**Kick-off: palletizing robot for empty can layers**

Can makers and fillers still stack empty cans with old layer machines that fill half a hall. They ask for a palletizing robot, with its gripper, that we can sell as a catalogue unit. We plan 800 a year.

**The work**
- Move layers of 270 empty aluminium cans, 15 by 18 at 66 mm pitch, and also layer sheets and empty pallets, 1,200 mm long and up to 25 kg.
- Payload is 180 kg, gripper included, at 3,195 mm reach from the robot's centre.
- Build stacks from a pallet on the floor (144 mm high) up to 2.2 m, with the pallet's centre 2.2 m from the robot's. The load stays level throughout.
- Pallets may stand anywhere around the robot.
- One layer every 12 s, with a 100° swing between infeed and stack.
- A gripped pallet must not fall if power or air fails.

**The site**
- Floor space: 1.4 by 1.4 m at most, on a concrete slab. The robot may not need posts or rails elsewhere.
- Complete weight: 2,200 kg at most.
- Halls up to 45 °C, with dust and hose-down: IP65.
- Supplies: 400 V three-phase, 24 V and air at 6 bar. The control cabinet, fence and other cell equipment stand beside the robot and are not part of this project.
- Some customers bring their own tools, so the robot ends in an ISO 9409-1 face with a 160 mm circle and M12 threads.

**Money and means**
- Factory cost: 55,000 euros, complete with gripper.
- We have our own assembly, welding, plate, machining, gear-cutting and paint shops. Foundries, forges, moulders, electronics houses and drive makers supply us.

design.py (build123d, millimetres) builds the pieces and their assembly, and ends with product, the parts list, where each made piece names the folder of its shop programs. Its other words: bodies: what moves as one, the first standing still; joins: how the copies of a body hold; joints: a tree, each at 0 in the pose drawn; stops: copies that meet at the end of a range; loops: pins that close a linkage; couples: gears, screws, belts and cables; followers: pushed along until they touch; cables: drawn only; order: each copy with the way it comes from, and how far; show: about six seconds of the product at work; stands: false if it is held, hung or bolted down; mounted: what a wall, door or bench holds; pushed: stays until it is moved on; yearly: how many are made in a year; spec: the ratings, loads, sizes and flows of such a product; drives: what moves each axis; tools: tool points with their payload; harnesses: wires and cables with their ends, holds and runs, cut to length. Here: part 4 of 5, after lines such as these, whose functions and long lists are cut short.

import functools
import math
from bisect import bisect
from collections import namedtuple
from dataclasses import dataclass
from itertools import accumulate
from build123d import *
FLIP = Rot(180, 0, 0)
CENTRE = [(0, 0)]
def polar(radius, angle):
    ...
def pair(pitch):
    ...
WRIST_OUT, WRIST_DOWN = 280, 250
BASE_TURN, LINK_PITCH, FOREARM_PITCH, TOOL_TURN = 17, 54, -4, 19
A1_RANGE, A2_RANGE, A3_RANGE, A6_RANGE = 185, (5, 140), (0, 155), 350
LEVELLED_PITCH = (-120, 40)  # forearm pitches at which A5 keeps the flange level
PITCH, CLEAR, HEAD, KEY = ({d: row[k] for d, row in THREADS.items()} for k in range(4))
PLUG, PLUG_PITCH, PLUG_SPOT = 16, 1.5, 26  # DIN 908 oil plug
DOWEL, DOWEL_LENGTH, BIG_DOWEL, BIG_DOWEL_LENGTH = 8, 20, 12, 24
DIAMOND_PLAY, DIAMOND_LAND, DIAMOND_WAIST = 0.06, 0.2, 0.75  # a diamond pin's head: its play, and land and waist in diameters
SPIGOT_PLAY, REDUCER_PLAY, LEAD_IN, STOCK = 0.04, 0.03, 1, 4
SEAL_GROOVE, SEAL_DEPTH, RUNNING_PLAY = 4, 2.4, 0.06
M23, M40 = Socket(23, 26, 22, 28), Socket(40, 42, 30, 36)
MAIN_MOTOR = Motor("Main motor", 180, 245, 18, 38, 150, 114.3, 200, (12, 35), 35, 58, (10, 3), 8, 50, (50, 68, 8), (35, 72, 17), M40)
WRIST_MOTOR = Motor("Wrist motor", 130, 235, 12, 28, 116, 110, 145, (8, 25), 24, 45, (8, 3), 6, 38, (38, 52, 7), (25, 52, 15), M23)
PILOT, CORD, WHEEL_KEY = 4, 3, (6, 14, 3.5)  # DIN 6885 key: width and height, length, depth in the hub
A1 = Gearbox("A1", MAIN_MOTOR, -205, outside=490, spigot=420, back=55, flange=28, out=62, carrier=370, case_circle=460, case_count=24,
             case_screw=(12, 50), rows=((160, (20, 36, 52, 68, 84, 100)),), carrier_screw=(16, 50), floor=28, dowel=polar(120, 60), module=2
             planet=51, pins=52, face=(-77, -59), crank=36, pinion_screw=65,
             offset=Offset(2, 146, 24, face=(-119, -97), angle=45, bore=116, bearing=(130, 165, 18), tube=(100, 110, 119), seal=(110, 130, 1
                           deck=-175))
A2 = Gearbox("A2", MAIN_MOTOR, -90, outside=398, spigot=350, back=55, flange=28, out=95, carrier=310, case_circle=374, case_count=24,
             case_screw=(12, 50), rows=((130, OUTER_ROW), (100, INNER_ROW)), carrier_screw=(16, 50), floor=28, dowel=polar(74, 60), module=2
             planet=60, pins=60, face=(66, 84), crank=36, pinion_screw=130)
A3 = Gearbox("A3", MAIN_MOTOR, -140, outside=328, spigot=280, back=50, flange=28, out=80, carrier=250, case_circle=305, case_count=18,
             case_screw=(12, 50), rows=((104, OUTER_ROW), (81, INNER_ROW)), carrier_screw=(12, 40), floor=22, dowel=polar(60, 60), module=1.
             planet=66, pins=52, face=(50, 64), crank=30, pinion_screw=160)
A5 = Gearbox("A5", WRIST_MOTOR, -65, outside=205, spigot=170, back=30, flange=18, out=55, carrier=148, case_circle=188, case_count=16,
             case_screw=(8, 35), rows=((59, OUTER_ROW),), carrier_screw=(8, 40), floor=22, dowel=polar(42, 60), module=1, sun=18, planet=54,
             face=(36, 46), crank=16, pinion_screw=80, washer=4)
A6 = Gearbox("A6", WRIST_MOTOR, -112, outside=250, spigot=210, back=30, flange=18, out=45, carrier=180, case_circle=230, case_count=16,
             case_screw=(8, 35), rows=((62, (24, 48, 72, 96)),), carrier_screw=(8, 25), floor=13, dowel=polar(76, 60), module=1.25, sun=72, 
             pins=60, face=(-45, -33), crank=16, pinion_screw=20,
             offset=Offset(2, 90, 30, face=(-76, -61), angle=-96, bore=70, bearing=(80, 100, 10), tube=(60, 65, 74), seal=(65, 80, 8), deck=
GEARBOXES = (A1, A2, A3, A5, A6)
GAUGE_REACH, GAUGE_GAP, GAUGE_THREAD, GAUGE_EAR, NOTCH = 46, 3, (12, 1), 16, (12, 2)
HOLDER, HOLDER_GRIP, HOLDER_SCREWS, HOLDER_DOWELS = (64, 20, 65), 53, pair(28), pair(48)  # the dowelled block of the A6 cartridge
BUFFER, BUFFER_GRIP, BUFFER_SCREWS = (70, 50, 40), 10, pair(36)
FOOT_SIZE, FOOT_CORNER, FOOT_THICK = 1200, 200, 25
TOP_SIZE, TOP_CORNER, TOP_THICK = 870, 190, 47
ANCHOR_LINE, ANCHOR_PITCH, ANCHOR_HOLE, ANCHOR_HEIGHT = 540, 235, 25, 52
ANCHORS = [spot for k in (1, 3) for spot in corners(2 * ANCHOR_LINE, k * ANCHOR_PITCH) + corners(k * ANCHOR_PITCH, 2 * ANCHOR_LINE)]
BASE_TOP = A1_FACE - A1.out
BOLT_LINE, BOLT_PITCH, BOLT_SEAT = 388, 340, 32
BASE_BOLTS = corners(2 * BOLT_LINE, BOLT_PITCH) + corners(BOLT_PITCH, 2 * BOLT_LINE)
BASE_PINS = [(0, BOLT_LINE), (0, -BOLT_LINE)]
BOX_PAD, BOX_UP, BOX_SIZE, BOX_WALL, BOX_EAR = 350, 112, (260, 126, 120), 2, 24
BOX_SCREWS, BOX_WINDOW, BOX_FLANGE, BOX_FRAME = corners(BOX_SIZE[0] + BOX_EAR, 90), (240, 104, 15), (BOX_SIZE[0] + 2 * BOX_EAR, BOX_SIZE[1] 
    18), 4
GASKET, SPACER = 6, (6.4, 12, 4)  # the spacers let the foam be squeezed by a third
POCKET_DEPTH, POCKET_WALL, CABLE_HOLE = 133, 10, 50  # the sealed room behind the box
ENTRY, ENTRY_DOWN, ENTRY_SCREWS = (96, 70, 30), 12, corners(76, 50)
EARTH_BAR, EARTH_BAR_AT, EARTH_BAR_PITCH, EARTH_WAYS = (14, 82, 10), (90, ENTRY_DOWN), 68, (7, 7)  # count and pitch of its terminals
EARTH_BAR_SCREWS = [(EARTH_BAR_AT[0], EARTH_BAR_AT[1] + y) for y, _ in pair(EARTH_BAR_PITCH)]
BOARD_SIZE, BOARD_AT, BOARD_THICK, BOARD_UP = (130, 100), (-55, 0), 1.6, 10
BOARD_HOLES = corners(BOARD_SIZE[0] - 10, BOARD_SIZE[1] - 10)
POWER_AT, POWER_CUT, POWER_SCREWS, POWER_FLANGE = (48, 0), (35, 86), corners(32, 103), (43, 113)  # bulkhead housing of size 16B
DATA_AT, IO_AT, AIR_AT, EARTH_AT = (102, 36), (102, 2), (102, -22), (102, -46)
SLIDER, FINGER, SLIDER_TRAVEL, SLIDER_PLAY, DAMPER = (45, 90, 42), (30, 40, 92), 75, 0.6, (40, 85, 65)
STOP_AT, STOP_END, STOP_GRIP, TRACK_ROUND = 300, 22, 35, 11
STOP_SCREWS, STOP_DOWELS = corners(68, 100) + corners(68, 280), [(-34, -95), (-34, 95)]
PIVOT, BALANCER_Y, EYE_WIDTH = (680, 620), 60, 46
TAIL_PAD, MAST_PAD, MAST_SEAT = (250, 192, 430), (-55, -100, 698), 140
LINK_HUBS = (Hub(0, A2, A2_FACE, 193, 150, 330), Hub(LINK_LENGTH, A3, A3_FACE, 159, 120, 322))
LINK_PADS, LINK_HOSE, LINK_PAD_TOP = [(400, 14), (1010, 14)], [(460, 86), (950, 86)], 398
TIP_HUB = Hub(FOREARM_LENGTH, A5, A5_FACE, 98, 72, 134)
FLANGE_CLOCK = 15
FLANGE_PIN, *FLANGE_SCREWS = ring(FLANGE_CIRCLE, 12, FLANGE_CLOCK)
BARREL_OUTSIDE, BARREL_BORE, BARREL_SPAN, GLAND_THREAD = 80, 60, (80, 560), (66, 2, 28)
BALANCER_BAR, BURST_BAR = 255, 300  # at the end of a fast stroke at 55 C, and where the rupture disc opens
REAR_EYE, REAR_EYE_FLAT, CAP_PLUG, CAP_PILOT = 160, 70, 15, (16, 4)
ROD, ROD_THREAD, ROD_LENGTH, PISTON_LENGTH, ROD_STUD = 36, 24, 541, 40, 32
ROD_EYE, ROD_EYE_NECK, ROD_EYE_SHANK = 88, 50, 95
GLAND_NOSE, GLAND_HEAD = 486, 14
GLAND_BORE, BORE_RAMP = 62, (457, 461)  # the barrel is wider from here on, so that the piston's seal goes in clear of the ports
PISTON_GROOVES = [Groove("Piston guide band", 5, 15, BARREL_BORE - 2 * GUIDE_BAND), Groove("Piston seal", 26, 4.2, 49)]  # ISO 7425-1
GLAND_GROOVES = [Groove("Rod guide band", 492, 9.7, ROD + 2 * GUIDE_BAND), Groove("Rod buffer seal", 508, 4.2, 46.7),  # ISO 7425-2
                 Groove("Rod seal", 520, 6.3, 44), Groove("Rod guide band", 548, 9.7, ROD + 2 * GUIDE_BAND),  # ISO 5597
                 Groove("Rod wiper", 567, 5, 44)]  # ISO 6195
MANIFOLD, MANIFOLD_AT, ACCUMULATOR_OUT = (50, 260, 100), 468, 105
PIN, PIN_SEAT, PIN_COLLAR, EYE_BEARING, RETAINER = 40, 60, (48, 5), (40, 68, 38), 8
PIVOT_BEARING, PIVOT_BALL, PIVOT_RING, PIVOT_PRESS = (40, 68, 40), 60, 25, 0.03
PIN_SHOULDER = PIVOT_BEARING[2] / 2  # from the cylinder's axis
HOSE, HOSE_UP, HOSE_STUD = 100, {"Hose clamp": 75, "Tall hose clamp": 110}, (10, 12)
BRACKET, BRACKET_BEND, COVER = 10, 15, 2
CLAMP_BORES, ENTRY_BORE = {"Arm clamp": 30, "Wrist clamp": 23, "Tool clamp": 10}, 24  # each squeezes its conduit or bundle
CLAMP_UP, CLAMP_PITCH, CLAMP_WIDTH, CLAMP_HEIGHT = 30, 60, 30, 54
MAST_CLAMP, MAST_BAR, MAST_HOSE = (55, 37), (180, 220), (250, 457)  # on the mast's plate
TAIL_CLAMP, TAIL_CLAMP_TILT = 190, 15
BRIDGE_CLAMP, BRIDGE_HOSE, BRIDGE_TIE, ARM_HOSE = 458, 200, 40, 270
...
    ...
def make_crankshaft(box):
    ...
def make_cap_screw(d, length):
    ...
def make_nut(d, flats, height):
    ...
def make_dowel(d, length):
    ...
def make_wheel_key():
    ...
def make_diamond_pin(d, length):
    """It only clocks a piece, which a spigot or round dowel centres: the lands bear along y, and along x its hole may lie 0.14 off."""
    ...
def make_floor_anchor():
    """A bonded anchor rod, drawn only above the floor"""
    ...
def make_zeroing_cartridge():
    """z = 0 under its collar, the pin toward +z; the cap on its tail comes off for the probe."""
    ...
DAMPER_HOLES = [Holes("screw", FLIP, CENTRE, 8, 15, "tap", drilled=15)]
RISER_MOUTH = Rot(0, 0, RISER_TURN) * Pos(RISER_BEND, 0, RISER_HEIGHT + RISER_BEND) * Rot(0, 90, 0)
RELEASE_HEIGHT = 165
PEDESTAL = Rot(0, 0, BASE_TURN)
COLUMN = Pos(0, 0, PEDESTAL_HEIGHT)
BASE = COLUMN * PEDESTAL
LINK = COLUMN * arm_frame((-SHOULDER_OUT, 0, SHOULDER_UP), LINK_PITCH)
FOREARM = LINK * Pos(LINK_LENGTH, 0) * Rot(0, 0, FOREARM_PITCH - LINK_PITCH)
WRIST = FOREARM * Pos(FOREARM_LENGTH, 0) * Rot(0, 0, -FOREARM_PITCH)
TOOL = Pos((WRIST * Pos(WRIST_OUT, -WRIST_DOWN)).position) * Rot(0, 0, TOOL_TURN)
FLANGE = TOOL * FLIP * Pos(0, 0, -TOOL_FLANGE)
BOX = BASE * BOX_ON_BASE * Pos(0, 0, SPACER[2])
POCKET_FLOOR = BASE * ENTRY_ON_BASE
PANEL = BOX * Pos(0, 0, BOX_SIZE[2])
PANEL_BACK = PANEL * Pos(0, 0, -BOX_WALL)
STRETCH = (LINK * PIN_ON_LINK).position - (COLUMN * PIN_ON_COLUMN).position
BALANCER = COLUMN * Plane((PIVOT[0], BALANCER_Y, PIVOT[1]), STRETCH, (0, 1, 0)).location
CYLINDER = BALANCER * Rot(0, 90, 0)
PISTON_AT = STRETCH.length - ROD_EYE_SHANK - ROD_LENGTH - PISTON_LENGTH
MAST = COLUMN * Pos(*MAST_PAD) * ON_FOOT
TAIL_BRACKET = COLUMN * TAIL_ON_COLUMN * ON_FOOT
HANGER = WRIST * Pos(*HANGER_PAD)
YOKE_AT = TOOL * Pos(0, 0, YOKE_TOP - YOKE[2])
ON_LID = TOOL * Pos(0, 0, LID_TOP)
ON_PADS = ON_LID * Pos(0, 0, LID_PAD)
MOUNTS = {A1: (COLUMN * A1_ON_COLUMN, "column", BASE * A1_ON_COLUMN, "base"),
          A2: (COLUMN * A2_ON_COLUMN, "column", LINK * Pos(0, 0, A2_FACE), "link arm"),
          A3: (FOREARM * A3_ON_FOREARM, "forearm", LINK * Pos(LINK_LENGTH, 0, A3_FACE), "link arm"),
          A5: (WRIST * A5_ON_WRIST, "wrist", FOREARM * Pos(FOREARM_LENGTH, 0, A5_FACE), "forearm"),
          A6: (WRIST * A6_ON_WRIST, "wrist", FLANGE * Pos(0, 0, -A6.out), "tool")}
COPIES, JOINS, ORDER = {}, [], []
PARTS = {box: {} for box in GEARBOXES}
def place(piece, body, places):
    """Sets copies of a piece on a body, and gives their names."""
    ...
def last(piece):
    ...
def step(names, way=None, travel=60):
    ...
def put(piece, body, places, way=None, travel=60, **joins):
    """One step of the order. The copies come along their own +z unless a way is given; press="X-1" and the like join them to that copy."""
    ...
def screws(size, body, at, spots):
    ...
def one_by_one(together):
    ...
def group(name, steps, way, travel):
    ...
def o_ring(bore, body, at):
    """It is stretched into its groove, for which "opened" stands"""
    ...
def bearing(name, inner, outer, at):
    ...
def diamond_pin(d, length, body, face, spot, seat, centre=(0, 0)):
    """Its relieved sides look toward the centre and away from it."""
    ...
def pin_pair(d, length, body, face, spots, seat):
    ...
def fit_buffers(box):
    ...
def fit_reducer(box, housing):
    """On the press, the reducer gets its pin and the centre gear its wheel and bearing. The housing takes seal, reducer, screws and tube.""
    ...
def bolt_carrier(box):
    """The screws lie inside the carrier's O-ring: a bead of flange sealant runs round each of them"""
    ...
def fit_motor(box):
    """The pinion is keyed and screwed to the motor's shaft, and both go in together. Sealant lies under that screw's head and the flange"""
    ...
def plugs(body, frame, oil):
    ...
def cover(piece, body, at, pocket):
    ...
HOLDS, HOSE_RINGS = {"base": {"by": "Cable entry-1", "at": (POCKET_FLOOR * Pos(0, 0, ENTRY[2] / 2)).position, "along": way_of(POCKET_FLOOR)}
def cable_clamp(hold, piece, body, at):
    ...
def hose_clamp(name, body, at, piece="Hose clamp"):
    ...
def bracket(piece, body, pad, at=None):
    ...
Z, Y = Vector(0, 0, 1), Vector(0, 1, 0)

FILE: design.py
# Pedestal, MAG welded
ORDER += [step(place("Pedestal foot", "base", PEDESTAL)),
          put("Pedestal shell", "base", PEDESTAL * Pos(0, 0, FOOT_THICK), weld="Pedestal foot-1"),
          put("Pedestal shell", "base", PEDESTAL * Pos(0, 0, FOOT_THICK) * Rot(0, 0, 180), weld=["Pedestal foot-1", "Pedestal shell-1"]),
          put("Pedestal top", "base", BASE * Pos(0, 0, -TOP_THICK), weld=["Pedestal shell-1", "Pedestal shell-2"]),
          put("Floor anchor", "base", [PEDESTAL * Pos(*spot) for spot in ANCHORS]),
          put("Washer M20", "base", [PEDESTAL * Pos(*spot, FOOT_THICK) for spot in ANCHORS]),
          put("Nut M20", "base", [PEDESTAL * Pos(*spot, FOOT_THICK + 3) for spot in ANCHORS]),
          *pin_pair(BIG_DOWEL, BIG_DOWEL_LENGTH, "base", BASE, BASE_PINS, "Pedestal top-1")]

# A1 is built upside down on a stand, then set on the pedestal
STOP = BASE * STOP_ON_BASE
ORDER += [*group("column on base", [
    put("Column", "column", COLUMN), *fit_reducer(A1, "Column-1"),
    *group("base", [
        put("Base", "base", BASE), *pin_pair(BIG_DOWEL, BIG_DOWEL_LENGTH, "base", STOP, STOP_DOWELS, "Base-1"),
        put("Stop slider", "slider", STOP * Pos(0, -SLIDER_TRAVEL)),
        *group("A1 stop", [put("Stop housing", "base", STOP), put("Crash damper", "base", [STOP * at for at in DAMPER_SEATS], -Z),
                           *[screws((8, 35), "base", STOP * at, CENTRE) for at in STOP_ENDS]], Z, 100),
        screws((10, 50), "base", STOP * Pos(0, 0, STOP_GRIP), STOP_SCREWS),
        put(f"O-ring {OIL_WAY_RING}", "base", [BASE * Pos(*spot, BASE_TOP - SEAL_DEPTH / 2) for spot in BASE_OIL[1]])], -Z, 150),
    *bolt_carrier(A1), plugs("base", BASE, BASE_OIL)], Z, 100),
    *one_by_one(put("Washer M24", "base", [BASE * Pos(*spot, BOLT_SEAT) for spot in BASE_BOLTS])),
    *one_by_one(put("Bolt M24x65", "base", [BASE * Pos(*spot, BOLT_SEAT + 4) for spot in BASE_BOLTS], travel=70))]


def retainer(body, at, length):
    return [put("Retaining plate", body, at, travel=20), screws((10, length), body, at * Pos(0, 0, RETAINER), CENTRE)]


def set_screw(body, at, wall):
    """at: the mouth of its hole, which is so far from the shaft that it bears on."""
    return put("Set screw", body, at * Pos(0, 0, 12 - wall))


def seals(grooves, body, at):
    """Seals and bands are stretched or folded into their grooves, for which "opened" stands"""
    return [{"put": place(piece, body, at * Pos(0, 0, z)), "in_place": "opened"} for piece, z, *_ in grooves]


# Shoulder
ORDER += [*fit_reducer(A2, "Column-1"), *fit_buffers(A2),
          put("Balancer pin", "column", COLUMN * PIN_ON_COLUMN, travel=70, press="Column-1"), *retainer("column", COLUMN * DRAW_ON_COLUMN, 70),
          *group("link arm", [put("Link arm", "link arm", LINK), put("Balancer pin", "link arm", LINK * PIN_ON_LINK, travel=70, press="Link arm-1"),
                              *retainer("link arm", LINK * DRAW_ON_LINK, 130)], Y, 120), *bolt_carrier(A2)]

# Counterbalance: the cylinder is TIG welded and then honed, and takes its rod with piston and gland
ROD_AT, ALONG = CYLINDER * Pos(0, 0, PISTON_AT + PISTON_LENGTH), way_of(CYLINDER)
EYES = (BALANCER * FLIP, BALANCER * Pos(STRETCH.length, 0) * FLIP)
EYE_SEAT = Pos(0, 0, -PIN_SHOULDER)
ORDER += group("counterbalance", [
    put("Cylinder barrel", "cylinder", CYLINDER),
    put("Manifold", "cylinder", CYLINDER * Pos(0, 0, MANIFOLD_AT), travel=130, weld="Cylinder barrel-1"),
    put("Cylinder cap", "cylinder", CYLINDER, -ALONG, weld="Cylinder barrel-1"),
    put("Rear eye", "cylinder", EYES[0], -ALONG, weld="Cylinder cap-1"),
    *group("rod", [
        put("Piston rod", "rod", ROD_AT), o_ring(ROD_NECK, "rod", ROD_AT * Pos(0, 0, -ROD_LAND - SEAL_GROOVE / 2)),
        put("Piston", "rod", CYLINDER * Pos(0, 0, PISTON_AT), -ALONG),
        set_screw("rod", CYLINDER * Pos(0, 0, PISTON_AT) * PISTON_LOCK, (PISTON - ROD_THREAD) / 2),
        *seals(PISTON_GROOVES, "rod", CYLINDER * Pos(0, 0, PISTON_AT))], ALONG, 400),
    *group("gland", [
        put("Gland", "cylinder", CYLINDER), o_ring(GLAND_BORE - 5, "cylinder", CYLINDER * Pos(0, 0, GLAND_SEAL + SEAL_GROOVE / 2)),
        *seals(GLAND_GROOVES, "cylinder", CYLINDER)], ALONG, 350),
    put("Rod eye", "rod", EYES[1], ALONG), set_screw("rod", EYES[1] * ROD_EYE_LOCK, (ROD_EYE_NECK - ROD_THREAD) / 2),
    *[put("Oil plug", "cylinder", CYLINDER * Pos(0, 0, MANIFOLD_AT) * at) for at in MANIFOLD_ENDS],
    put("Accumulator", "cylinder", [CYLINDER * Pos(0, 0, MANIFOLD_AT) * at for at in MANIFOLD_PORTS], travel=20),
    *[put(piece, "cylinder", CYLINDER * Pos(0, 0, MANIFOLD_AT) * at) for piece, at in MANIFOLD_TAPS.items()],
    put("Breather", "cylinder", CYLINDER * BREATHER, travel=20),
    step(bearing("Pivot bearing", "column", "cylinder", EYES[0]), -Y),
    step(bearing("Eye bearing", "link arm", "rod", EYES[1] * EYE_SEAT), -Y)], -Y, 45)
ORDER[-1] = {"put": ["@counterbalance"], "path": [[0, -EYE_WIDTH - 2, 0], [150, 0, 400]]}
JOINS += [["Pivot bearing outer ring-1", "Rear eye-1", "press"], ["Eye bearing outer ring-1", "Rod eye-1", "press"]]
ORDER += [*retainer("column", COLUMN * PIN_ON_COLUMN * Pos(0, 0, PIN_COLLAR[1] + PIVOT_BEARING[2]), 25),
          *retainer("link arm", LINK * PIN_ON_LINK * Pos(0, 0, PIN_COLLAR[1] + EYE_BEARING[2]), 25)]

# Elbow
ORDER += [*group("forearm", [put("Forearm", "forearm", FOREARM), *fit_reducer(A3, "Forearm-1"), *fit_buffers(A3)], -Y, 120), *bolt_carrier(A3),
          *[plugs("column", COLUMN, oil) for oil in COLUMN_OIL], plugs("forearm", FOREARM, FOREARM_OIL), *fit_motor(A1), *fit_motor(A2),
          *fit_motor(A3)]

# Wrist, built on a bench
ORDER += [*group("wrist", [
    put("Wrist frame", "wrist", WRIST), *fit_reducer(A6, "Wrist frame-1"), put("Tool flange", "tool", FLANGE), *bolt_carrier(A6),
    diamond_pin(BIG_DOWEL, BIG_DOWEL_LENGTH, "tool", FLANGE * FLANGE_FACE, FLANGE_PIN, "Tool flange-1"),
    *fit_reducer(A5, "Wrist frame-1"), *[plugs("wrist", WRIST, oil) for oil in WRIST_OIL], *fit_motor(A5), *fit_motor(A6)], -Y, 120),
          *bolt_carrier(A5)]

# Covers, brackets and clamps; an earth screw stands off by its cable lug
LUG = 1
ORDER += [*cover("Shoulder cover", "link arm", LINK * LINK_COVERS[0][0].at, LINK_HUBS[0].pocket),
          *cover("Elbow cover", "link arm", LINK * LINK_COVERS[1][0].at, LINK_HUBS[1].pocket),
          *[s for seat, _ in FOREARM_COVERS for s in cover("Forearm cover", "forearm", FOREARM * seat.at, TIP_HUB.pocket)],
          *bracket("Hose mast", "column", COLUMN * Pos(*MAST_PAD), MAST), *bracket("Tail bracket", "column", COLUMN * TAIL_ON_COLUMN, TAIL_BRACKET),
          *bracket("Elbow bridge", "forearm", FOREARM * BRIDGE_ON_FOREARM), *bracket("Hose arm", "forearm", FOREARM * HOSE_ON_FOREARM),
          *bracket("Hose hanger", "wrist", HANGER), *cable_clamp("mast", "Arm clamp", "column", MAST * Pos(*MAST_CLAMP) * Rot(0, 180, 0)),
          *cable_clamp("tail", "Arm clamp", "column", TAIL_BRACKET * Pos(0, TAIL_CLAMP) * FLIP * Rot(0, 0, 90)),
          *cable_clamp("link foot", "Arm clamp", "link arm", LINK * LINK_CLAMPS[0]),
          *cable_clamp("link head", "Arm clamp", "link arm", LINK * LINK_CLAMPS[1]),
          *cable_clamp("bridge", "Arm clamp", "forearm", FOREARM * BRIDGE_ON_FOREARM * Pos(0, -BRIDGE_CLAMP, BRACKET) * Rot(0, 0, 90)),
          *cable_clamp("forearm", "Wrist clamp", "forearm", FOREARM * FOREARM_CLAMP),
          *cable_clamp("wrist", "Wrist clamp", "wrist", WRIST * CLAMP_ON_WRIST),
          screws((6, 12), "link arm", LINK * LINK_EARTH * Pos(0, 0, LUG), CENTRE),
          hose_clamp("mast", "column", MAST * Pos(*MAST_HOSE) * FLIP * Rot(0, 0, 90)),
          *[hose_clamp(name, "link arm", LINK * Pos(*spot, LINK_PAD_TOP), "Tall hose clamp")
            for name, spot in zip(("link foot", "link head"), LINK_HOSE)],
          hose_clamp("bridge", "forearm", FOREARM * BRIDGE_ON_FOREARM * Pos(0, -BRIDGE_HOSE, BRACKET), "Tall hose clamp"),
          hose_clamp("arm", "forearm", FOREARM * HOSE_ON_FOREARM * Pos(0, -ARM_HOSE, BRACKET)),
          hose_clamp("hanger", "wrist", HANGER * Pos(*HANGER_HOSE, BRACKET) * Rot(0, 0, -HANGER_DIP))]
EARTH_ON_LINK = last("Screw M6x12")

ADAPTER_FOOT = TOOL * Pos(0, 0, YOKE_TOP)
ORDER += [*group("adapter", [
    put("Adapter tube", "tool", ADAPTER_FOOT * Pos(0, 0, ADAPTER_FLANGE)),
    put("Adapter head", "tool", TOOL * Rot(0, 0, -2 * FLANGE_CLOCK), weld="Adapter tube-1"),
    put("Adapter foot", "tool", ADAPTER_FOOT * FLIP, weld="Adapter tube-1"),
    {"put": place("Grommet", "tool", ADAPTER_FOOT * Pos(0, 0, ADAPTER_FLANGE)), "in_place": "opened"}], -Z, 40),
    *one_by_one(screws((12, 35), "tool", FLANGE * FLANGE_FACE * Pos(0, 0, ADAPTER_FLANGE), FLANGE_SCREWS))]
RAILS = [f"{length} rail-{k}" for length in ("Long", "Short") for k in (1, 2)]
FRAME = TOOL * Pos(0, 0, FRAME_Z)
GRIPPER = [put("Suction plate", "tool", TOOL * Pos(0, 0, GRIPPER_FACE + MAT)),
           put("Long rail", "tool", [FRAME * Rot(0, 0, turn) * Pos((GRIPPER_SIZE[0] - FRAME_TUBE[0]) / 2, 0) for turn in (0, 180)],
               weld="Suction plate-1"),
           put("Short rail", "tool", [FRAME * Rot(0, 0, turn) * Pos((GRIPPER_SIZE[1] - FRAME_TUBE[0]) / 2, 0) for turn in (90, 270)], travel=80,
               weld=["Suction plate-1", *RAILS[:2]]),
           put("Chamber rib", "tool", [FRAME * Pos(k * SUCTION_PITCH, 0) for k in (-4.5, -1.5, 1.5, 4.5)], weld="Suction plate-1"),
           put("Chamber lid", "tool", ON_LID * Pos(0, 0, -LID), weld=RAILS),
           put("Gripper beam", "tool", [ON_LID * Pos(*spot) for spot in pair(2 * BEAM_X)], weld="Chamber lid-1"),
           *[put("Beam sleeve", "tool", [ON_LID * Pos(*beam) * BEAM_HOLES[0].at * Pos(*spot) for spot in BEAM_HOLES[0].spots], travel=70,
                 weld=f"Gripper beam-{k}") for k, beam in enumerate(pair(2 * BEAM_X), 1)],
           put("Lid ring", "tool", [ON_LID * Pos(*spot) for spot in (RISER_AT, RELEASE_AT)], weld="Chamber lid-1"),
           put("Switch boss", "tool", ON_LID * Pos(*SWITCH_AT), weld="Chamber lid-1"),
           put("Gripper yoke", "tool", YOKE_AT, weld=["Gripper beam-1", "Gripper beam-2"]),
           put("Suction mat", "tool", TOOL * Pos(0, 0, GRIPPER_FACE), -Z, glue="Suction plate-1")]
HOOK_LINES = {name: TOOL * Rot(0, 0, turn) * Plane((0, HOOK_Y, HOOK_Z), (0, 1, 0), (1, 0, 0)).location
              for name, turn in (("far hooks", 0), ("near hooks", 180))}
SWIVELS = {}
for name, line in HOOK_LINES.items():
    across, half = way_of(line), BEAM_TUBE[0] / 2
    for station in [line * Pos(0, 0, side * BEAM_X) for side in (1, -1)]:
        for side in (1, -1):
            GRIPPER += group(f"cheek {len(COPIES.get('Hook cheek', [])) + 1}", [
                put("Hook cheek", "tool", station * Pos(0, 0, side * (half + HOOK_CHEEK / 2) - HOOK_CHEEK / 2)),
                put("Flanged bush", "tool", station * Pos(0, 0, side * half) * Rot(90 + 90 * side, 0, 0), press=last("Hook cheek"))],
                             across * side, 30)
            if side > 0:
                GRIPPER += group(f"hook {len(COPIES.get('Hook hub', [])) + 1}",
                                 [put("Hook hub", name, station), put("Pallet hook", name, station * Pos(0, 0, -HOOK_THICK), weld=last("Hook hub"))],
                                 -across, 30)
        GRIPPER += [screws((8, 90), "tool", station * Pos(0, 0, half + HOOK_CHEEK), CHEEK_BOLTS),
                    put("Locking nut", "tool", [station * Pos(*spot, -half - HOOK_CHEEK) * FLIP for spot in CHEEK_BOLTS], travel=20)]
    swivel = line * Pos(0, 0, half + HOOK_CHEEK - BEAM_X) if name == "near hooks" else line * Pos(0, 0, BEAM_X - half - HOOK_CHEEK) * Rot(0, 180, 0)
    SWIVELS[name] = place("Swivel drive case", "tool", swivel) + place("Swivel drive rotor", name, swivel), swivel
    GRIPPER += [step(SWIVELS[name][0], way_of(swivel)), screws((6, 110), "tool", swivel * Pos(0, 0, SWIVEL[1]), SWIVEL_SCREWS),
                put("Hook shaft", name, line, travel=2 * BEAM_X + 100),
                *[set_screw(name, line * Pos(0, 0, side * BEAM_X) * HUB_SCREW, (HUB - HOOK_SHAFT) / 2) for side in (1, -1)]]
FEELER_FOOT = HOOK_LINES["near hooks"] * Pos(*FEELER_AT, -BEAM_X - BEAM_TUBE[0] / 2)
GRIPPER += [*group("feeler", [put("Sheet feeler", "tool", FEELER_FOOT * Pos(0, 0, 9) * Rot(0, 90, 0)),
                              put("Nut M8", "tool", FEELER_FOOT * Pos(0, 0, -HOOK_CHEEK) * FLIP, way_of(FEELER_FOOT), 30)], -way_of(FEELER_FOOT), 30),
            put("Nut M8", "tool", FEELER_FOOT, travel=10),
            put("Duct bend", "tool", ON_PADS * Pos(*RISER_AT)),
            *[{"put": place("Screw M5x12", "tool", ON_PADS * Pos(*RISER_AT, 5) * Pos(*spot)),
               "path": [15 * Z, way_of(TOOL, spot) / 4 + 180 * Z, 200 * way_of(TOOL, (math.copysign(1, spot[0]), 0))]} for spot in LID_SCREWS],
            put("Release valve", "tool", ON_PADS * Pos(*RELEASE_AT)), *one_by_one(screws((5, 12), "tool", ON_PADS * Pos(*RELEASE_AT, 5), LID_SCREWS)),
            put("Vacuum switch", "tool", ON_PADS * Pos(*SWITCH_AT)), put("Valve terminal", "tool", ADAPTER_FOOT * Pos(*VALVES_AT)),
            screws((6, 20), "tool", ADAPTER_FOOT * Pos(*VALVES_AT, 10), VALVE_SCREWS),
            *cable_clamp("tool", "Tool clamp", "tool", YOKE_AT * TOOL_CLAMP)]
ORDER += [*group("gripper", GRIPPER, -Z, 100), *one_by_one(screws((12, 40), "tool", ADAPTER_FOOT * Pos(0, 0, ADAPTER_FLANGE), FOOT_SCREWS))]

# Connector box with the resolver board: TIG welded all round, and plugged and shut once the cable set is laid
BOARD = PANEL * Pos(*BOARD_AT, -BOARD_UP) * FLIP
INWARD = -way_of(BOX)
ORDER += [put("Cable entry", "base", POCKET_FLOOR, travel=POCKET_DEPTH + 20),
          put("Screw M6x40", "base", [POCKET_FLOOR * Pos(*spot, ENTRY[2]) for spot in ENTRY_SCREWS], travel=POCKET_DEPTH + 20),
          put("Earth bar", "base", POCKET_FLOOR * Pos(*EARTH_BAR_AT), travel=POCKET_DEPTH + 20),
          put("Screw M6x20", "base", [POCKET_FLOOR * Pos(*spot, EARTH_BAR[2]) for spot in EARTH_BAR_SCREWS], travel=POCKET_DEPTH + 20),
          put("Box gasket", "base", BASE * BOX_ON_BASE), put("Spacer", "base", [BASE * BOX_ON_BASE * Pos(*spot) for spot in BOX_SCREWS])]
ORDER += [*group("connector box", [
    put("Box frame", "base", BOX), put("Connector box", "base", BOX, weld="Box frame-1"),
    *[put("Box side", "base", BOX * Rot(0, 0, turn) * Pos(0, BOX_WALL - BOX_SIZE[1] / 2, BOX_FRAME) * Rot(90, 0, 0),
          weld=["Box frame-1", "Connector box-1"]) for turn in (0, 180)],
    put("Standoff", "base", [PANEL * Pos(*spot) * FLIP for spot in BOARD_SPOTS], -INWARD, press="Connector box-1"),
    put("Power inlet", "base", PANEL * Pos(*POWER_AT)), screws((4, 12), "base", PANEL * Pos(*POWER_AT, 4), POWER_SCREWS),
    put("Nut M4", "base", [PANEL_BACK * Pos(*POWER_AT) * Pos(*spot) * FLIP for spot in POWER_SCREWS]),
    *[s for piece, (at, d, *_) in PANEL_SOCKETS.items()
      for s in (put(piece, "base", PANEL * Pos(*at)), put(f"Lock nut M{d}", "base", PANEL_BACK * Pos(*at) * FLIP))],
    screws((6, 20), "base", PANEL, [EARTH_AT]), *[put("Nut M6", "base", PANEL_BACK * Pos(*EARTH_AT, -z) * FLIP) for z in (0, 5.2 + LUG)],
    put("Resolver board", "base", BOARD, travel=130), screws((3, 6), "base", BOARD * Pos(0, 0, BOARD_THICK), BOARD_HOLES)], -INWARD, 60),
    screws((6, 20), "base", BOX * Pos(0, 0, BOX_FRAME), BOX_SCREWS)]


def copies(piece, shape):
    return [at * shape for at, _ in COPIES[piece]]


# ================================================================ parts list
CREAM, DARK, BLACK = "#e9e3d1 paint", "#3a3a40 paint", "#1b1b1d paint"
# 42CrMo4 is bought quenched and tempered
S235, S355, GEAR_STEEL, TEMPERED = "mild steel S235", "structural steel S355", "case-hardening steel 16MnCr5", "alloy steel 42CrMo4"
IRON, CAST_ALU, ALU, ALU_SHEET, ALU_TUBE = "ductile iron", "aluminium A356", "aluminium 6061-T6", "aluminium 5052-H32", "aluminium 6063-T6"


def made(material, finish, *names):
    return {name: {"folder": name.lower().replace(" ", "_"), "material": material, "finish": finish} for name in names}


def bought(name, grams, finish="steel", material="steel", **more):
    return {"bought": name, "grams": round(grams), "finish": finish, "material": material, **more}


def bearing_rings(piece, name, grams, inner=0.4):
    return {f"{piece} inner ring": bought(name, inner * grams), f"{piece} outer ring": bought(name, (1 - inner) * grams)}


def lip_seal(size):
    return bought("radial shaft seal DIN 3760 A %dx%dx%d FKM" % size, size[1] * size[2] / 25, "black rubber", "rubber FKM")


def reducer_parts(box, size, kg, finish):
    name, n = f"cycloidal reducer size {size}, ratio {box.stage_ratio:.0f}, with main bearings", box.name
    shares = {"reducer carrier": 0.33, "main bearing": 0.025, "cycloid disc": 0.19, "crankshaft": 0.015}
    return {f"{n} reducer case": bought(name, 190 * kg, finish), f"{n} output seal": bought(name, 2 * kg, "black rubber", "rubber FKM"),
            **{f"{n} {part}": bought(name, 1000 * kg * share, "blackened steel" if part == "reducer carrier" else "steel")
               for part, share in shares.items()},
            **(bearing_rings(f"{n} carrier bearing", name, 8 * kg) if box.offset else {})}


def motor_parts(m, rating, kg):
    name = f"AC servo motor, {m.square} frame, 400 V, {rating}, with shaft seal, 24 V brake, resolver and temperature sensor"
    shares = {"housing": (0.22, BLACK), "stator": (0.42, "copper"), "rotor": (0.23, "steel"), "brake": (0.09, "blackened steel"),
              "resolver": (0.01, "brass")}
    return {**{f"{m.name} {part}": bought(name, 1000 * kg * share, finish) for part, (share, finish) in shares.items()},
            f"{m.name} socket": bought(name, 70, "nickel"), **({f"{m.name} power socket": bought(name, 220, "nickel")} if m.power is M40 else {}),
            **bearing_rings(f"{m.name} bearing", name, 12 * kg)}


SWIVEL_NAME = "pneumatic double-vane actuator size 80, 44 N m at 6 bar, with hollow shaft, end stops, piloted check valves and 24 V end switch"
ANCHOR = bought("bonded anchor rod M20x260", 130, "zinc steel", threads=[thread(20, PITCH[20], ANCHOR_HEIGHT, 0)], hosted=True)
PIECES = {
    **made(S235, CREAM, "Pedestal foot", "Pedestal shell", "Pedestal top", "Shoulder cover", "Elbow cover", "Forearm cover"),
    **made(S355, CREAM, "Hose mast", "Tail bracket", "Elbow bridge", "Hose arm"),
    **made(S235, CREAM, "A6 gauge holder"), **made(IRON, DARK, "Base"), **made(IRON, CREAM, "Column", "Link arm"),
    **made(CAST_ALU, CREAM, "Forearm", "Wrist frame"),
    **made(GEAR_STEEL, "steel", *[f"{box.name} pinion" for box in GEARBOXES], "A1 centre gear", "A6 centre gear"),
    **made(TEMPERED, "steel", "A1 centre wheel", "A6 centre wheel"), "Wheel key": bought("parallel key DIN 6885 A 6x6x14", 4),
    **made("steel C45", "steel", "A1 cable tube", "A6 cable tube"), **made("acetal (POM)", "white plastic", "A1 tube liner", "A6 tube liner"),
    **made(TEMPERED, "blackened steel", "Tool flange"), **made(TEMPERED, "steel", "Balancer pin"), **made(TEMPERED, "chrome", "Piston rod"),
    **made("cast iron", "blackened steel", "Piston", "Gland"), **made(S355, "blackened steel", "Pressure ring"),
    **made(S355, BLACK, "Cylinder barrel", "Cylinder cap", "Manifold", "Rear eye", "Rod eye", "Hose hanger"), **made(S355, DARK, "Stop housing"),
    **made(TEMPERED, "blackened steel", "Stop slider"), **made(S235, BLACK, "Retaining plate"),
    **made(S235, DARK, "Connector box", "Box side", "Box frame"),
    **made("FR4", "green plastic", "Resolver board"), **made(ALU, "aluminium", "Gripper yoke"),
    **made(S355, "#a9abad paint", "Adapter tube", "Adapter head", "Adapter foot"),
    **made(ALU_SHEET, "aluminium", "Suction plate", "Chamber lid", "Lid ring", "Switch boss"),
    **made(ALU_TUBE, "aluminium", "Long rail", "Short rail", "Chamber rib", "Gripper beam", "Beam sleeve"),
    **made("foam", "black rubber", "Suction mat", "Box gasket"), **made(S235, "#4d4441 paint", "Hook cheek", "Pallet hook", "Hook hub"),
    **made("stainless steel 304", "stainless steel", "Hook shaft", "Sheet feeler"), **reducer_parts(A1, "400 hollow, 4000 N m", 105, DARK),
    **reducer_parts(A2, "700, 7000 N m", 98, CREAM), **reducer_parts(A3, "500, 4900 N m", 56, CREAM), **reducer_parts(A5, "100, 1000 N m", 13, CREAM),
    **reducer_parts(A6, "100 hollow, 980 N m", 18, CREAM), **motor_parts(MAIN_MOTOR, "32 N m at standstill, 90 N m peak, 4000 rpm, 21 A", 26),
    **motor_parts(WRIST_MOTOR, "11 N m at standstill, 32 N m peak, 4000 rpm, 7.5 A", 11),
    **bearing_rings("A1 gear bearing", "ball bearing 61826, 130x165x18", 930),
    **bearing_rings("A6 gear bearing", "ball bearing 61816, 80x100x10", 150),
    **bearing_rings("Pivot bearing", "sealed spherical plain bearing GE 40 FW-2RS, PTFE fabric, 40x68x40", 530, inner=0.65),
    **bearing_rings("Eye bearing", "sealed two-row roller bearing NNF 5008, 40x68x38", 530), "A1 tube seal": lip_seal(A1.offset.seal),
    "A6 tube seal": lip_seal(A6.offset.seal), "Main motor input seal": lip_seal(MAIN_MOTOR.seal),
    "Wrist motor input seal": lip_seal(WRIST_MOTOR.seal),
    **{name: {"bought": "ISO4762 " + name.split()[1]} for name in COPIES if name.startswith("Screw")},
    **{name: {"bought": f"ORING {name.split()[1]}x{CORD}", "material": "rubber NBR"} for name in COPIES if name.startswith("O-ring")},
    **{f"Nut M{d}": {"bought": f"ISO4032 M{d}"} for d in (4, 6, 8, 20)}, **{f"Washer M{d}": {"bought": f"ISO7089 M{d}"} for d in (20, 24)},
    "Locking nut": {"bought": "ISO7040 M8"}, "Bolt M24x65": {"bought": "ISO4017 M24x65"},
    "Dowel 8": {"bought": f"ISO2338 {DOWEL}x{DOWEL_LENGTH}"}, "Dowel 12": {"bought": f"ISO2338 {BIG_DOWEL}x{BIG_DOWEL_LENGTH}"},
    "Set screw": {"bought": "ISO4026 M6x12"}, "Standoff": {"bought": f"STANDOFF M3x{BOARD_UP}"},
    **{f"Diamond pin {d}": bought(f"ground diamond locating pin {d}x{length}, head {d - DIAMOND_PLAY:g}, shank u6", grams)
       for d, length, grams in ((DOWEL, DOWEL_LENGTH, 6), (BIG_DOWEL, BIG_DOWEL_LENGTH, 16))},
    "Spacer": bought("spacer sleeve %gx%gx%g" % SPACER, 3, "zinc steel"), "Floor anchor": ANCHOR,
    "Oil plug": bought("screw plug DIN 908 M16x1.5 with bonded seal", 24, "zinc steel", threads=[thread(PLUG, PLUG_PITCH, 0, -12)]),
    "Stop buffer": bought("stop buffer %gx%gx%g, polyurethane 92 Shore A bonded to a steel plate" % BUFFER, 360, "black plastic", "TPU"),
    "Crash damper": bought("one-shot crash damper %gx%g with M8 hole, stroke %g at 100 kN, 6.5 kJ" % DAMPER, 420, "zinc steel"),
    "Zeroing cartridge": bought("gauge cartridge M12x1 with sprung pin, 6 mm stroke, and cap", 55, "zinc steel",
                                threads=[thread(*GAUGE_THREAD, 0, -HOLDER[1])]),
    "Accumulator": bought("diaphragm accumulator 0.95 l, 330 bar, nitrogen at 100 bar", 3900, BLACK, threads=[thread(PLUG, PLUG_PITCH, 0, -12)]),
    "Pressure gauge": bought("pressure gauge 50, 0 to 400 bar, M10x1", 110, "stainless steel", threads=[thread(10, 1, 0, -10)]),
    "Rupture disc": bought(f"rupture disc plug M10x1, {BURST_BAR} bar", 18, "zinc steel", threads=[thread(10, 1, 0, -10)]),
    "Breather": bought("breather M5 with sintered filter", 3, "brass", "brass", threads=[thread(5, PITCH[5], 0, -5)]),
    "Piston seal": bought("piston seal ISO 7425-1 60x49x4.2, PTFE-bronze ring on its NBR ring, 400 bar", 7, "black rubber", "rubber NBR"),
    "Rod buffer seal": bought("rod step seal ISO 7425-2 36x46.7x4.2, PTFE-bronze ring on its NBR ring, 400 bar", 5, "black rubber", "rubber NBR"),
    "Rod seal": bought("rod U-cup seal ISO 5597 36x44x6.3, polyurethane, 400 bar", 3, "blue plastic", "TPU"),
    "Rod wiper": bought("rod wiper seal ISO 6195 36x44x5, polyurethane", 3, "blue plastic", "TPU"),
    **{piece: bought(f"split guide band {size}, of 1.5 mm PTFE-bronze tape", grams, "brown plastic", "PTFE", flexible=True)
       for piece, size, grams in (("Piston guide band", "60x57x15", 13), ("Rod guide band", "36x39x9.7", 5))},
    "Fill valve": bought("hydraulic test coupling M10x1, 400 bar", 45, "zinc steel", threads=[thread(10, 1, 0, -10)]),
    **{name: bought(f"two-piece cable clamp, bore {bore}, {CLAMP_PITCH} centres", 100, "black plastic", "PA6") for name, bore in CLAMP_BORES.items()},
    "Grommet": bought("open grommet for a 40 hole in 8 mm wall", 10, "black rubber", "rubber NBR"),
    "Cable entry": bought("split cable entry frame with grommets, strain relief and gasket, IP65", 160, "black plastic", "PA6"),
    **{name: bought(f"pipe clamp {HOSE} on a swivel post with M{HOSE_STUD[0]} stud, centre height {height}", 150 + 1.5 * height, CREAM,
                    threads=[thread(HOSE_STUD[0], PITCH[HOSE_STUD[0]], 0, -HOSE_STUD[1])]) for name, height in HOSE_UP.items()},
    "Power inlet": bought("heavy-duty bulkhead connector 16B with gasket, 690 V: three modules of 3 x 40 A and 4 x 10 A, one of 8 x 16 A, earthed frame",
                          330, "grey paint", "aluminium"),
    "Earth bar": bought("earth terminal bar, 7 ways to 6 mm2", 80, "brass", "brass"),

    **{piece: bought(name, 50, "nickel", "brass", threads=[thread(*PANEL_SOCKETS[piece][1:3], 0, -16)]) for piece, name in
       (("Data socket", "M23 panel feed-through with Micro-Fit header"), ("Tool socket", "M12 panel feed-through, 5 pins"),
        ("Air union", "push-in bulkhead union for 6 mm hose"))},
    **{f"Lock nut M{d}": bought(f"lock nut M{d}x{pitch:g}", d / 4, "nickel", "brass", threads=[thread(d, pitch, 0, 4, False)])
       for _, d, pitch, _ in PANEL_SOCKETS.values()},
    "Flanged bush": bought("flanged plain bearing 22x25x9", 8, "bronze", "phosphor bronze"),
    "Swivel drive case": bought(SWIVEL_NAME, 1800, "#4d4441 paint", "aluminium"), "Swivel drive rotor": bought(SWIVEL_NAME, 700),
    "Duct bend": bought("galvanised duct bend DN140 with flange and DN100 hose tail", 1900, "zinc steel"),
    "Release valve": bought("vacuum release valve DN120, air piloted", 2100, "#5a4a44 paint", "aluminium"),
    "Vacuum switch": bought("vacuum switch 24 V, M10x1, M12 socket", 90, "black plastic", "brass", threads=[thread(10, 1, 0, -LID_PAD)]),
    "Valve terminal": bought("valve terminal 24 V 5 W, five 3/2 valves and three sensor inputs", 900, "dark grey plastic", "aluminium"),
}
TAPPED = {"Pedestal top": TOP_HOLES, "Base": BASE_HOLES, "Column": COLUMN_HOLES, "Link arm": LINK_HOLES, "Forearm": FOREARM_HOLES,
          "Wrist frame": WRIST_HOLES, "Tool flange": FLANGE_HOLES, "A6 gauge holder": HOLDER_HOLES, "Crash damper": DAMPER_HOLES,
          "Manifold": MANIFOLD_HOLES, "Rod eye": ROD_EYE_HOLES,
          "Balancer pin": PIN_HOLES, "Lid ring": LID_RING_HOLES, "Switch boss": SWITCH_BOSS_HOLES, "Gripper yoke": YOKE_HOLES,
          "Hook cheek": CHEEK_HOLES, "Hook hub": HUB_HOLES, **BRACKET_TAPS, **{f"{box.name} reducer carrier": carrier_taps(box) for box in GEARBOXES}}
THREADED = {**{piece: threads_of(holes) for piece, holes in TAPPED.items()},
            **{f"{m.name} rotor": [thread(m.centre_screw, PITCH[m.centre_screw], m.shaft_length, m.shaft_length - 18, False)]
               for m in (MAIN_MOTOR, WRIST_MOTOR)},
            "Cylinder barrel": [thread(*GLAND_THREAD[:2], BARREL_SPAN[1], BARREL_SPAN[1] - GLAND_THREAD[2], False), *threads_of(BARREL_HOLES)],
            "Gland": [thread(*GLAND_THREAD[:2], BARREL_SPAN[1] - SEAL_GROOVE, BARREL_SPAN[1] - GLAND_THREAD[2])],
            "Piston": [thread(ROD_THREAD, 2, PISTON_RECESS[-1][1], 0, False), *threads_of(PISTON_HOLES)],
            "Piston rod": [thread(ROD_THREAD, 2, -ROD_LAND - SEAL_GROOVE, -ROD_LAND - ROD_STUD),
                           thread(ROD_THREAD, 2, ROD_LENGTH + SEAL_GROOVE, ROD_LENGTH + ROD_STUD)],
            "Sheet feeler": [{"male": True, "d": FEELER, "pitch": PITCH[FEELER], "from": [FEELER_THREAD, 0, 0], "to": [0, 0, 0]}]}
for piece, listed in THREADED.items():
    PIECES[piece]["threads"] = listed

# ================================================================ motion
BODIES = {"base": []}
for piece, stands in COPIES.items():
    for number, (_, body_name) in enumerate(stands, 1):
        BODIES.setdefault(body_name, []).append(f"{piece}-{number}")


def hinge(name, on, moves, at, axis=None, **more):
    return {"name": name, "type": "hinge", "on": on, "moves": moves, "at": at.position, "axis": way_of(at) if axis is None else axis, **more}


FOLD = LINK_PITCH - FOREARM_PITCH
JOINTS = [hinge("A1", "base", "column", COLUMN, range=[BASE_TURN - A1_RANGE, BASE_TURN + A1_RANGE]),
          hinge("A2", "column", "link arm", LINK, range=[end - LINK_PITCH for end in A2_RANGE]),
          hinge("A3", "link arm", "forearm", FOREARM, range=[FOLD - end for end in A3_RANGE[::-1]]),
          hinge("A5", "forearm", "wrist", WRIST, range=[FOREARM_PITCH - end for end in LEVELLED_PITCH[::-1]]),
          hinge("A6", "wrist", "tool", TOOL, range=[-A6_RANGE - TOOL_TURN, A6_RANGE - TOOL_TURN]),
          hinge("balancer", "column", "cylinder", BALANCER, range=[-25, 10]),
          {"name": "balancer rod", "type": "slide", "on": "cylinder", "moves": "rod", "at": ROD_AT.position, "axis": ALONG,
           "range": [BARREL_SPAN[0] + CAP_PLUG - PISTON_AT, GLAND_NOSE - PISTON_LENGTH - PISTON_AT]},
          {"name": "stop slider", "type": "slide", "on": "base", "moves": "slider", "at": STOP.position, "axis": way_of(STOP, (0, 1, 0)),
           "range": [0, 2 * SLIDER_TRAVEL]},
          *[hinge(name, "tool", name, line, range=[0, HOOK_SWING]) for name, line in HOOK_LINES.items()]]
COUPLES = []  # the cycloid stage lies inside the bought reducer: the couple of sun and axis names the mesh that leads into it
for box, joint in zip(GEARBOXES, JOINTS[:5]):
    (case, fixed, carrier, driven), n, o = MOUNTS[box], box.name, box.offset
    sense = round(way_of(case).dot(joint["axis"])) * (1 if joint["moves"] == driven else -1)  # of the carrier in its case
    sun, wheel = (f"{n} centre gear", f"{n} centre gear-1") if o else (f"{n} rotor", f"{n} pinion-1")
    JOINTS.append(hinge(sun, fixed, sun, case * Pos(0, 0, o.shoulder if o else box.motor_z)))
    COUPLES.append({"follows": sun, "drive": n, "ratio": sense * box.stage_ratio, "between": [wheel, f"{n} crankshaft-1"], "planet": True})
    for k in (1, 2, 3):
        JOINTS.append(hinge(f"{n} crank {k}", driven, f"{n} crank {k}", COPIES[f"{n} crankshaft"][k - 1][0]))
        COUPLES.append({"follows": f"{n} crank {k}", "drive": sun, "ratio": -box.pins / box.stage_ratio, "between": [f"{n} crankshaft-{k}", wheel],
                        "planet": True})
    if o:
        JOINTS.append(hinge(f"{n} rotor", fixed, f"{n} rotor", case * box.motor_at))
        COUPLES.append({"follows": f"{n} rotor", "drive": sun, "ratio": -o.wheel / o.pinion, "between": [f"{n} pinion-1", f"{n} centre wheel-1"]})

# Rated and peak N m: the lesser of the reducer's rating and motor x ratio x 0.85; degrees a second.
# The 180 kg include the gripper. At full reach they and the links ask about 4,200 N m of A3 and 810 of A5; the counterbalance takes
RATINGS = {A1: (4000, 10000, 105), A2: (5450, 15300, 107), A3: (4900, 12250, 114), A5: (1000, 2500, 173), A6: (860, 2450, 242)}
DRIVES = [*[{"joint": box.name, "by": PARTS[box]["motor"], "rated": rated, "peak": peak, "speed": speed, "brake": True}
            for box, (rated, peak, speed) in RATINGS.items()],
          *[{"joint": name, "by": parts, "rated": 44, "peak": 44, "speed": 90} for name, (parts, _) in SWIVELS.items()]]


def reach_to(swing, link_pitch, forearm_pitch, turn, seconds, hooks=HOOK_SWING):
    """One move of the cycle, with A5 keeping the flange level."""
    lift, tilt = link_pitch - LINK_PITCH, forearm_pitch - FOREARM_PITCH
    return {"move": {"A1": swing, "A2": lift, "A3": tilt - lift, "A5": -tilt, "A6": turn, **dict.fromkeys(HOOK_LINES, hooks)}, "seconds": seconds}


# Lift, swing to the infeed, take a layer, bring it to the stack and set it down
SHOW = [reach_to(0, 72, 4, 0, 0.9), reach_to(100, 70, -10, -90, 1.5), reach_to(100, 38, -48, -90, 1.1), reach_to(100, 70, -10, -90, 1.1),
        reach_to(0, 66, 4, 0, 1.5), reach_to(0, LINK_PITCH, FOREARM_PITCH, 0, 0.9, hooks=0)]

# ================================================================ wiring
# The robot works inside a fence. The controller stands in its own cabinet, with the drives, their fuses, the brake outputs and the stop circuit that cuts them; all lines end at the connector box.
#   400 V three-phase from five drives, by the power inlet: A1 to A3 21 A rms (60 A peak) on 6 mm2, A5 and A6 7.5 A (22 A peak) on 1 mm2
#   24 V from five brake outputs, 1.2 A each, by the same inlet
#   earth from the inlet's frame to the box and to a bar on the base, and from there to the link arm and each motor
#   24 V 0.5 A and RS-485, by the data socket, to the resolver board, which makes 3.3 V and 12 V and reads five resolvers and temperature sensors;
#     the screens of their cables end on the motors' plugs and, through the board's stand-offs, on the box
#   24 V 0.5 A and IO-Link, by the tool socket, to the valve terminal, which reads the vacuum switch and the hooks' end switches
#   air at 6 bar, by the air union, to the valve terminal, which works both swivel drives and the release valve
# A1 twists the 0.65 m on its axis by 285 degrees a metre. So the motors are fed by loose PTFE cores, which bear 545 (and 23 A in the bundle),
# and the resolvers by thin cables, which bear 370. Under A6 the tool's lines lie in a heat-set coil, which leaves them 280 degrees a metre.
DATA_NETS = ("+24V", "GND", "RS485_A", "RS485_B")
CORE_COLOURS = ("white", "brown", "green", "yellow", "grey", "pink", "blue", "red", "bare")  # DIN 47100, and the screen
SENSOR_COLOURS = ("brown", "white", "blue", "black", "grey")  # IEC 60947-5-2
AIR_HOSE, MARKED = {"kind": "PU hose 6x4", "d": 6}, "axis number on a marker sleeve"


def resolver_nets(box):
    return "EXC_P", "EXC_N", *[f"{signal}_{box.name}" for signal in ("SIN_P", "SIN_N", "COS_P", "COS_N", "TEMP")], "GND", "SHIELD"


def along(frame, *points):
    return [(frame * Pos(*point)).position for point in points]


def end_on(copy, by, at, out=(0, 0, 1), **more):
    return {"on": copy, "by": by, "at": at.position, "out": way_of(at, out), **more}


def cores(nets, colours, amps):
    return [[net, str(pin), str(pin), colour, amps] for pin, (net, colour) in enumerate(zip(nets, colours), 1) if net]


def behind_panel(spot, depth):
    return PANEL * Pos(*spot, -depth) * FLIP


TERMINAL = ADAPTER_FOOT * Pos(*VALVES_AT, 28)
ENDS = {"power": end_on("Connector box-1", "heavy-duty 31", behind_panel(POWER_AT, 8), row=Z, amps=40, drawn="Power inlet-1", fitted_in_place=True),
        "link earth": end_on(EARTH_ON_LINK, "ring M6", LINK * LINK_EARTH, (0, -1, 0), row=Y),
        "earth bar": end_on("Earth bar-1", "ferrule", POCKET_FLOOR * Pos(*EARTH_BAR_AT, EARTH_BAR[2]), row=Z, pitch=EARTH_WAYS[1]),
        "earth": end_on("Nut M6-1", "ring M6", behind_panel(EARTH_AT, BOX_WALL + 5.2), (-1, 0, 0), row=INWARD),
        "tool socket": end_on("Tool socket-1", "M12 5", behind_panel(IO_AT, 16)),
        "air union": end_on("Air union-1", "fitting", behind_panel(AIR_AT, 16)),
        "valves": end_on("Valve terminal-1", "M12 5", TERMINAL * Pos(-VALVES[0] / 2, -3), (-1, 0, 0)),
        "valve air": end_on("Valve terminal-1", "fitting", TERMINAL * Pos(-VALVES[0] / 2, 20), (-1, 0, 0))}
CABLES = [{"kind": "5x0.25 robot cable", "d": 4.8, "from": "tool socket", "to": "valves",
           "cores": cores(("L+", "2L+", "L-", "CQ", "2L-"), SENSOR_COLOURS, 0.5)}, {**AIR_HOSE, "from": "air union", "to": "valve air"}]
WIRES = [["PE", start, end, "6 mm2 flex green-yellow"]
         for start, end in (("power.30", "earth.1"), ("power.31", "earth bar.6"), ("earth bar.7", "link earth.1"))]
# Contacts of the inlet for U, V, W and the brake: 1 to 21 are the three mixed modules, 22 to 29 the fourth, 30 and 31 the frame's earth
INLET_PINS = {A1: (1, 2, 3, 4, 5), A2: (8, 9, 10, 11, 12), A3: (15, 16, 17, 18, 19), A5: (22, 23, 24, 6, 7), A6: (26, 27, 28, 13, 14)}
for k, box in enumerate(GEARBOXES, 1):
    n, (mm2, amps) = box.name, (6, 21) if box.motor is MAIN_MOTOR else (1, 7.5)
    for (socket, at, size), kind, pins in zip(PARTS[box]["sockets"], ("power", "resolver"), (6, 12)):
        ENDS[f"{n} {kind}"] = end_on(socket, f"M{size.thread} {pins}", at * Pos(size.reach, 0, size.up), (1, 0, 0), keyed=MARKED)
    ENDS[f"{n} input"] = {"board": "Resolver board-1", "ref": f"J{k}", "keyed": MARKED}
    leads = [("U", 1, mm2, "black", amps), ("V", 2, mm2, "brown", amps), ("W", 6, mm2, "grey", amps), ("BRAKE_P", 4, 0.5, "red", 1.2),
             ("BRAKE_N", 5, 0.5, "blue", 1.2)]
    WIRES += [[f"{net}_{n}", f"power.{contact}", f"{n} power.{pin}", f"{size} mm2 PTFE 600 V {colour}", load]
              for contact, (net, pin, size, colour, load) in zip(INLET_PINS[box], leads)]
    WIRES.append(["PE", f"earth bar.{k}", f"{n} power.3", f"{mm2} mm2 PTFE 600 V green-yellow"])
    CABLES.append({"kind": "8x0.14 screened robot cable, twisted pairs", "d": 5.4, "from": f"{n} input", "to": f"{n} resolver",
                   "cores": cores(resolver_nets(box), CORE_COLOURS, 0.1)})

HOLDS["earth branch"] = {"at": along(POCKET_FLOOR, (20, 5, 105))[0], "along": way_of(POCKET_FLOOR, (0.4, 0, 1))}
TOOL_COIL = along(ADAPTER_FOOT, *[(*polar(38, 90 * k), 320 - 22 * k) for k in range(10)])
HOLDS["elbow tie"] = {"tie": "Elbow bridge-1", "at": along(FOREARM * BRIDGE_ON_FOREARM, (0, -BRIDGE_TIE, BRACKET + 9))[0], "along": Y}
MOTOR_LEADS = {A1: ("mast", (385, 385), along(COLUMN, (110, -65, 860))),
               A2: ("mast", (465, 490), along(COLUMN, (-10, -90, 860), (-120, -235, 820))),
               A3: ("elbow tie", (350, 360), along(FOREARM, (275, 175, -95), (190, 160, -165))),
               A5: ("wrist", (445, 450), along(WRIST, (160, -45, -90), (145, -30, -200), (150, 40, -245))),
               A6: ("wrist", (235, 190), [])}
RUNS = [["earth", 130, "power"], ["earth bar", 125, "earth branch"], ["link foot", 110, "link earth"],
        {"via": ["power", 155, "earth branch", 100, "base"], "cover": "ties"}, ["tool socket", 255, "base"], ["air union", 290, "base"],
        *[[f"{box.name} input", length, "base"] for box, length in zip(GEARBOXES, (285, 275, 270, 265, 265))],
        ["base", 1100, *along(BASE, (110, 0, 78), (15, 0, 75), (-15, 0, 170), (0, 0, 300), (0, 0, 420), (0, 0, 560)), "mast"],
        {"via": ["mast", 1005, *along(COLUMN, (20, 90, 895), (150, 230, 850), (330, 330, 720), (385, 395, 600)), "tail"], "cover": "conduit 23"},
        {"via": ["tail", 1160, *along(COLUMN, (15, 425, 450), (-160, 428, 455), (-340, 428, 545), (-460, 428, 800)), "link foot"], "cover": "conduit 23"},
        {"via": ["link foot", 612, "link head"], "cover": "conduit 23"},
        {"via": ["link head", 780, *along(FOREARM, (40, 60, 428)), "bridge"], "cover": "conduit 23"},
        {"via": ["bridge", 480, *along(FOREARM, (400, 185, 340), (355, 170, 170)), "elbow tie"], "cover": "conduit 14"},
        {"via": ["bridge", 680, "forearm"], "cover": "conduit 17"},
        {"via": ["forearm", 685, *along(WRIST, (-100, 10, 200), (110, -15, 210)), "wrist"], "cover": "conduit 17"},
        ["wrist", 1400, *along(WRIST, (188, 20, -18), (215, 95, 20), (275, 60, 5), (WRIST_OUT, -20, 0), (WRIST_OUT, -100, 0), (WRIST_OUT, -200, 0)),
         *TOOL_COIL, *along(ADAPTER_FOOT, (-34, 12, 96), (0, 0, 66), (55, 0, 52)), "tool"],
        ["tool", 75, "valves"], ["tool", 120, "valve air"],
        *[{"via": [hold, lengths[0], *points, f"{box.name} power"], "cover": "sleeve"} for box, (hold, lengths, points) in MOTOR_LEADS.items()],
        *[[hold, lengths[1], *points, f"{box.name} resolver"] for box, (hold, lengths, points) in MOTOR_LEADS.items()]]


def single(name, cable, start, length, end):
    """A single cable or hose between two units."""
    return {"name": name, "ends": {"start": start, "end": end}, "runs": [["start", length, "end"]],
            "cables": [{**cable, "from": "start", "to": "end"}]}


def valve_port(x, side, by="fitting"):
    return end_on("Valve terminal-1", by, TERMINAL * Pos(x, side * VALVES[1] / 2), (0, side, 0))


def on_lock_block(name, side, by, x):
    """On the face that looks toward the gripper's middle."""
    (case, _), at = SWIVELS[name]
    middle = along(at, (0, (SWIVEL[0] + LOCK_BLOCK[1]) / 2, SWIVEL[1] / 2))[0]
    return end_on(case, by, Pos(middle) * Rot(0, 0, TOOL_TURN) * Pos(x, -side * LOCK_BLOCK[0] / 2), (0, -side, 0))


SWITCH_LEAD = {"kind": "3x0.25 cable", "d": 4.3, "cores": cores(("L+", "", "L-", "SIGNAL"), SENSOR_COLOURS, 0.05)}
HARNESSES = [
    {"name": "Cable set", "after": "Box gasket-1", "ends": ENDS, "holds": HOLDS, "runs": RUNS, "cables": CABLES, "wires": WIRES},
    {**single("Data lead", {"kind": "4x0.25 cable, twisted pairs", "d": 4.6, "cores": cores(DATA_NETS, CORE_COLOURS, 0.5)},
              end_on("Data socket-1", "Micro-Fit 2x2", behind_panel(DATA_AT, 16)), 175,
            {"board": "Resolver board-1", "ref": "J6"}), "after": "Screw M3x6-1"},
    single("Vacuum switch lead", SWITCH_LEAD, end_on("Valve terminal-1", "M12 4", TERMINAL * Pos(-VALVES[0] / 2, 60), (-1, 0, 0)), 310,
           end_on("Vacuum switch-1", "M12 4", ON_PADS * Pos(*SWITCH_AT, SWITCH_HEIGHT))),
    single("Release air", AIR_HOSE, valve_port(-32, -1), 360,
           end_on("Release valve-1", "fitting", ON_PADS * Pos(*RELEASE_AT) * Pos(0, 35, RELEASE_HEIGHT - 35), (0, 1, 0))),
    *[single(f"Air to {move} the {name}", AIR_HOSE, valve_port(x - 14, side), 600, on_lock_block(name, side, "fitting", 2 * x - 12))
      for name, side in zip(HOOK_LINES, (1, -1)) for move, x in (("open", -6), ("shut", 6))],
    *[single(f"End switch lead of the {name}", SWITCH_LEAD, valve_port(18, side, "M8 4"), 560, on_lock_block(name, side, "M8 4", 24))
      for name, side in zip(HOOK_LINES, (1, -1))]]

SPOUT = ON_PADS * Pos(*RISER_AT) * RISER_MOUTH * Pos(0, 0, 30)
HOSE_SLING = along(WRIST, (560, -330, 130))[0]
HOSES = [{"d": HOSE, "finish": "#c9a17f plastic", "through": [
    ["base", *along(COLUMN, (760, 33, 1640)), Z], ["column", *along(COLUMN, (450, 33, 1960)), [-1, 0, 0]],
    ["column", *along(COLUMN, (130, 33, 1580)), -Z], HOSE_RINGS["mast"], ["column", *along(COLUMN, (180, 170, 965)), [-0.2, 1, -0.3]],
    ["column", *along(COLUMN, (-70, 490, 880)), [-1, 0.4, -0.1]], HOSE_RINGS["link foot"], HOSE_RINGS["link head"],
    ["forearm", *along(FOREARM, (-10, 245, 345)), way_of(FOREARM, (1, 0.3, -0.9))], *[HOSE_RINGS[name] for name in ("bridge", "arm", "hanger")],
    ["wrist", HOSE_SLING, [-0.5, -0.7, -0.5]], ["tool", *along(WRIST, (700, -470, -220)), [0.1, -1, 0]],
    ["tool", *along(WRIST, (510, -388, -335)), [1, 0.2, 0.2]], ["tool", SPOUT.position, -way_of(SPOUT)]]},
    {"d": 12, "finish": "black rubber",
     "through": [["wrist", *along(HANGER, (*HANGER_STRAP, BRACKET + 6)), -Z], ["wrist", HOSE_SLING + Z * HOSE / 2, -Z]]}]

if __name__ == "__main__":
    assembly = Compound(children=[
        *copies("Pedestal foot", make_pedestal_foot()),  # Pedestal foot
        *copies("Pedestal shell", make_pedestal_shell()),  # Pedestal shell
        *copies("Pedestal top", make_pedestal_top()),  # Pedestal top
        *copies("Floor anchor", make_floor_anchor()),  # Floor anchor
        *copies("Washer M20", make_ring(21, 37, 0, 3)),  # Washer M20
        *copies("Nut M20", make_nut(20, 30, 18)),  # Nut M20
        *copies("Dowel 12", make_dowel(BIG_DOWEL, BIG_DOWEL_LENGTH)),  # Dowel 12
        *copies("Diamond pin 12", make_diamond_pin(BIG_DOWEL, BIG_DOWEL_LENGTH)),  # Diamond pin 12
        *copies("Column", make_column()),  # Column
        *copies("A1 reducer case", make_reducer_case(A1)),  # A1 reducer case
        *copies("A1 reducer carrier", make_reducer_carrier(A1)),  # A1 reducer carrier
        *copies("A1 main bearing", make_main_bearing(A1)),  # A1 main bearing
        *copies("A1 output seal", make_lip_seal(A1.carrier - SPIGOT_PLAY, A1.race[0], 7)),  # A1 output seal
        *copies("A1 cycloid disc", make_cycloid_disc(A1)),  # A1 cycloid disc
        *copies("A1 crankshaft", make_crankshaft(A1)),  # A1 crankshaft
        *copies("O-ring 415", make_o_ring(415)),  # O-ring 415
        *copies("A1 carrier bearing inner ring", make_bearing_ring(A1.offset.bearing, outer=False)),  # A1 carrier bearing inner ring
        *copies("A1 carrier bearing outer ring", make_bearing_ring(A1.offset.bearing, outer=True)),  # A1 carrier bearing outer ring
        *copies("A1 centre gear", make_centre_gear(A1)),  # A1 centre gear
        *copies("Wheel key", make_wheel_key()),  # Wheel key
        *copies("A1 centre wheel", make_centre_wheel(A1)),  # A1 centre wheel
        *copies("A1 gear bearing inner ring", make_bearing_ring(A1.offset.bearing, outer=False)),  # A1 gear bearing inner ring
        *copies("A1 gear bearing outer ring", make_bearing_ring(A1.offset.bearing, outer=True)),  # A1 gear bearing outer ring
        *copies("A1 tube seal", make_lip_seal(*A1.offset.seal)),  # A1 tube seal
        *copies("Screw M12x50", make_cap_screw(12, 50)),  # Screw M12x50
        *copies("Zeroing cartridge", make_zeroing_cartridge()),  # Zeroing cartridge
        *copies("A1 cable tube", make_cable_tube(A1)),  # A1 cable tube
        *copies("O-ring 109", make_o_ring(109)),  # O-ring 109
        *copies("A1 tube liner", make_tube_liner(A1)),  # A1 tube liner
        *copies("O-ring 95", make_o_ring(95)),  # O-ring 95
        *copies("Diamond pin 8", make_diamond_pin(DOWEL, DOWEL_LENGTH)),  # Diamond pin 8
        *copies("Dowel 8", make_dowel(DOWEL, DOWEL_LENGTH)),  # Dowel 8
        *copies("O-ring 358", make_o_ring(358)),  # O-ring 358
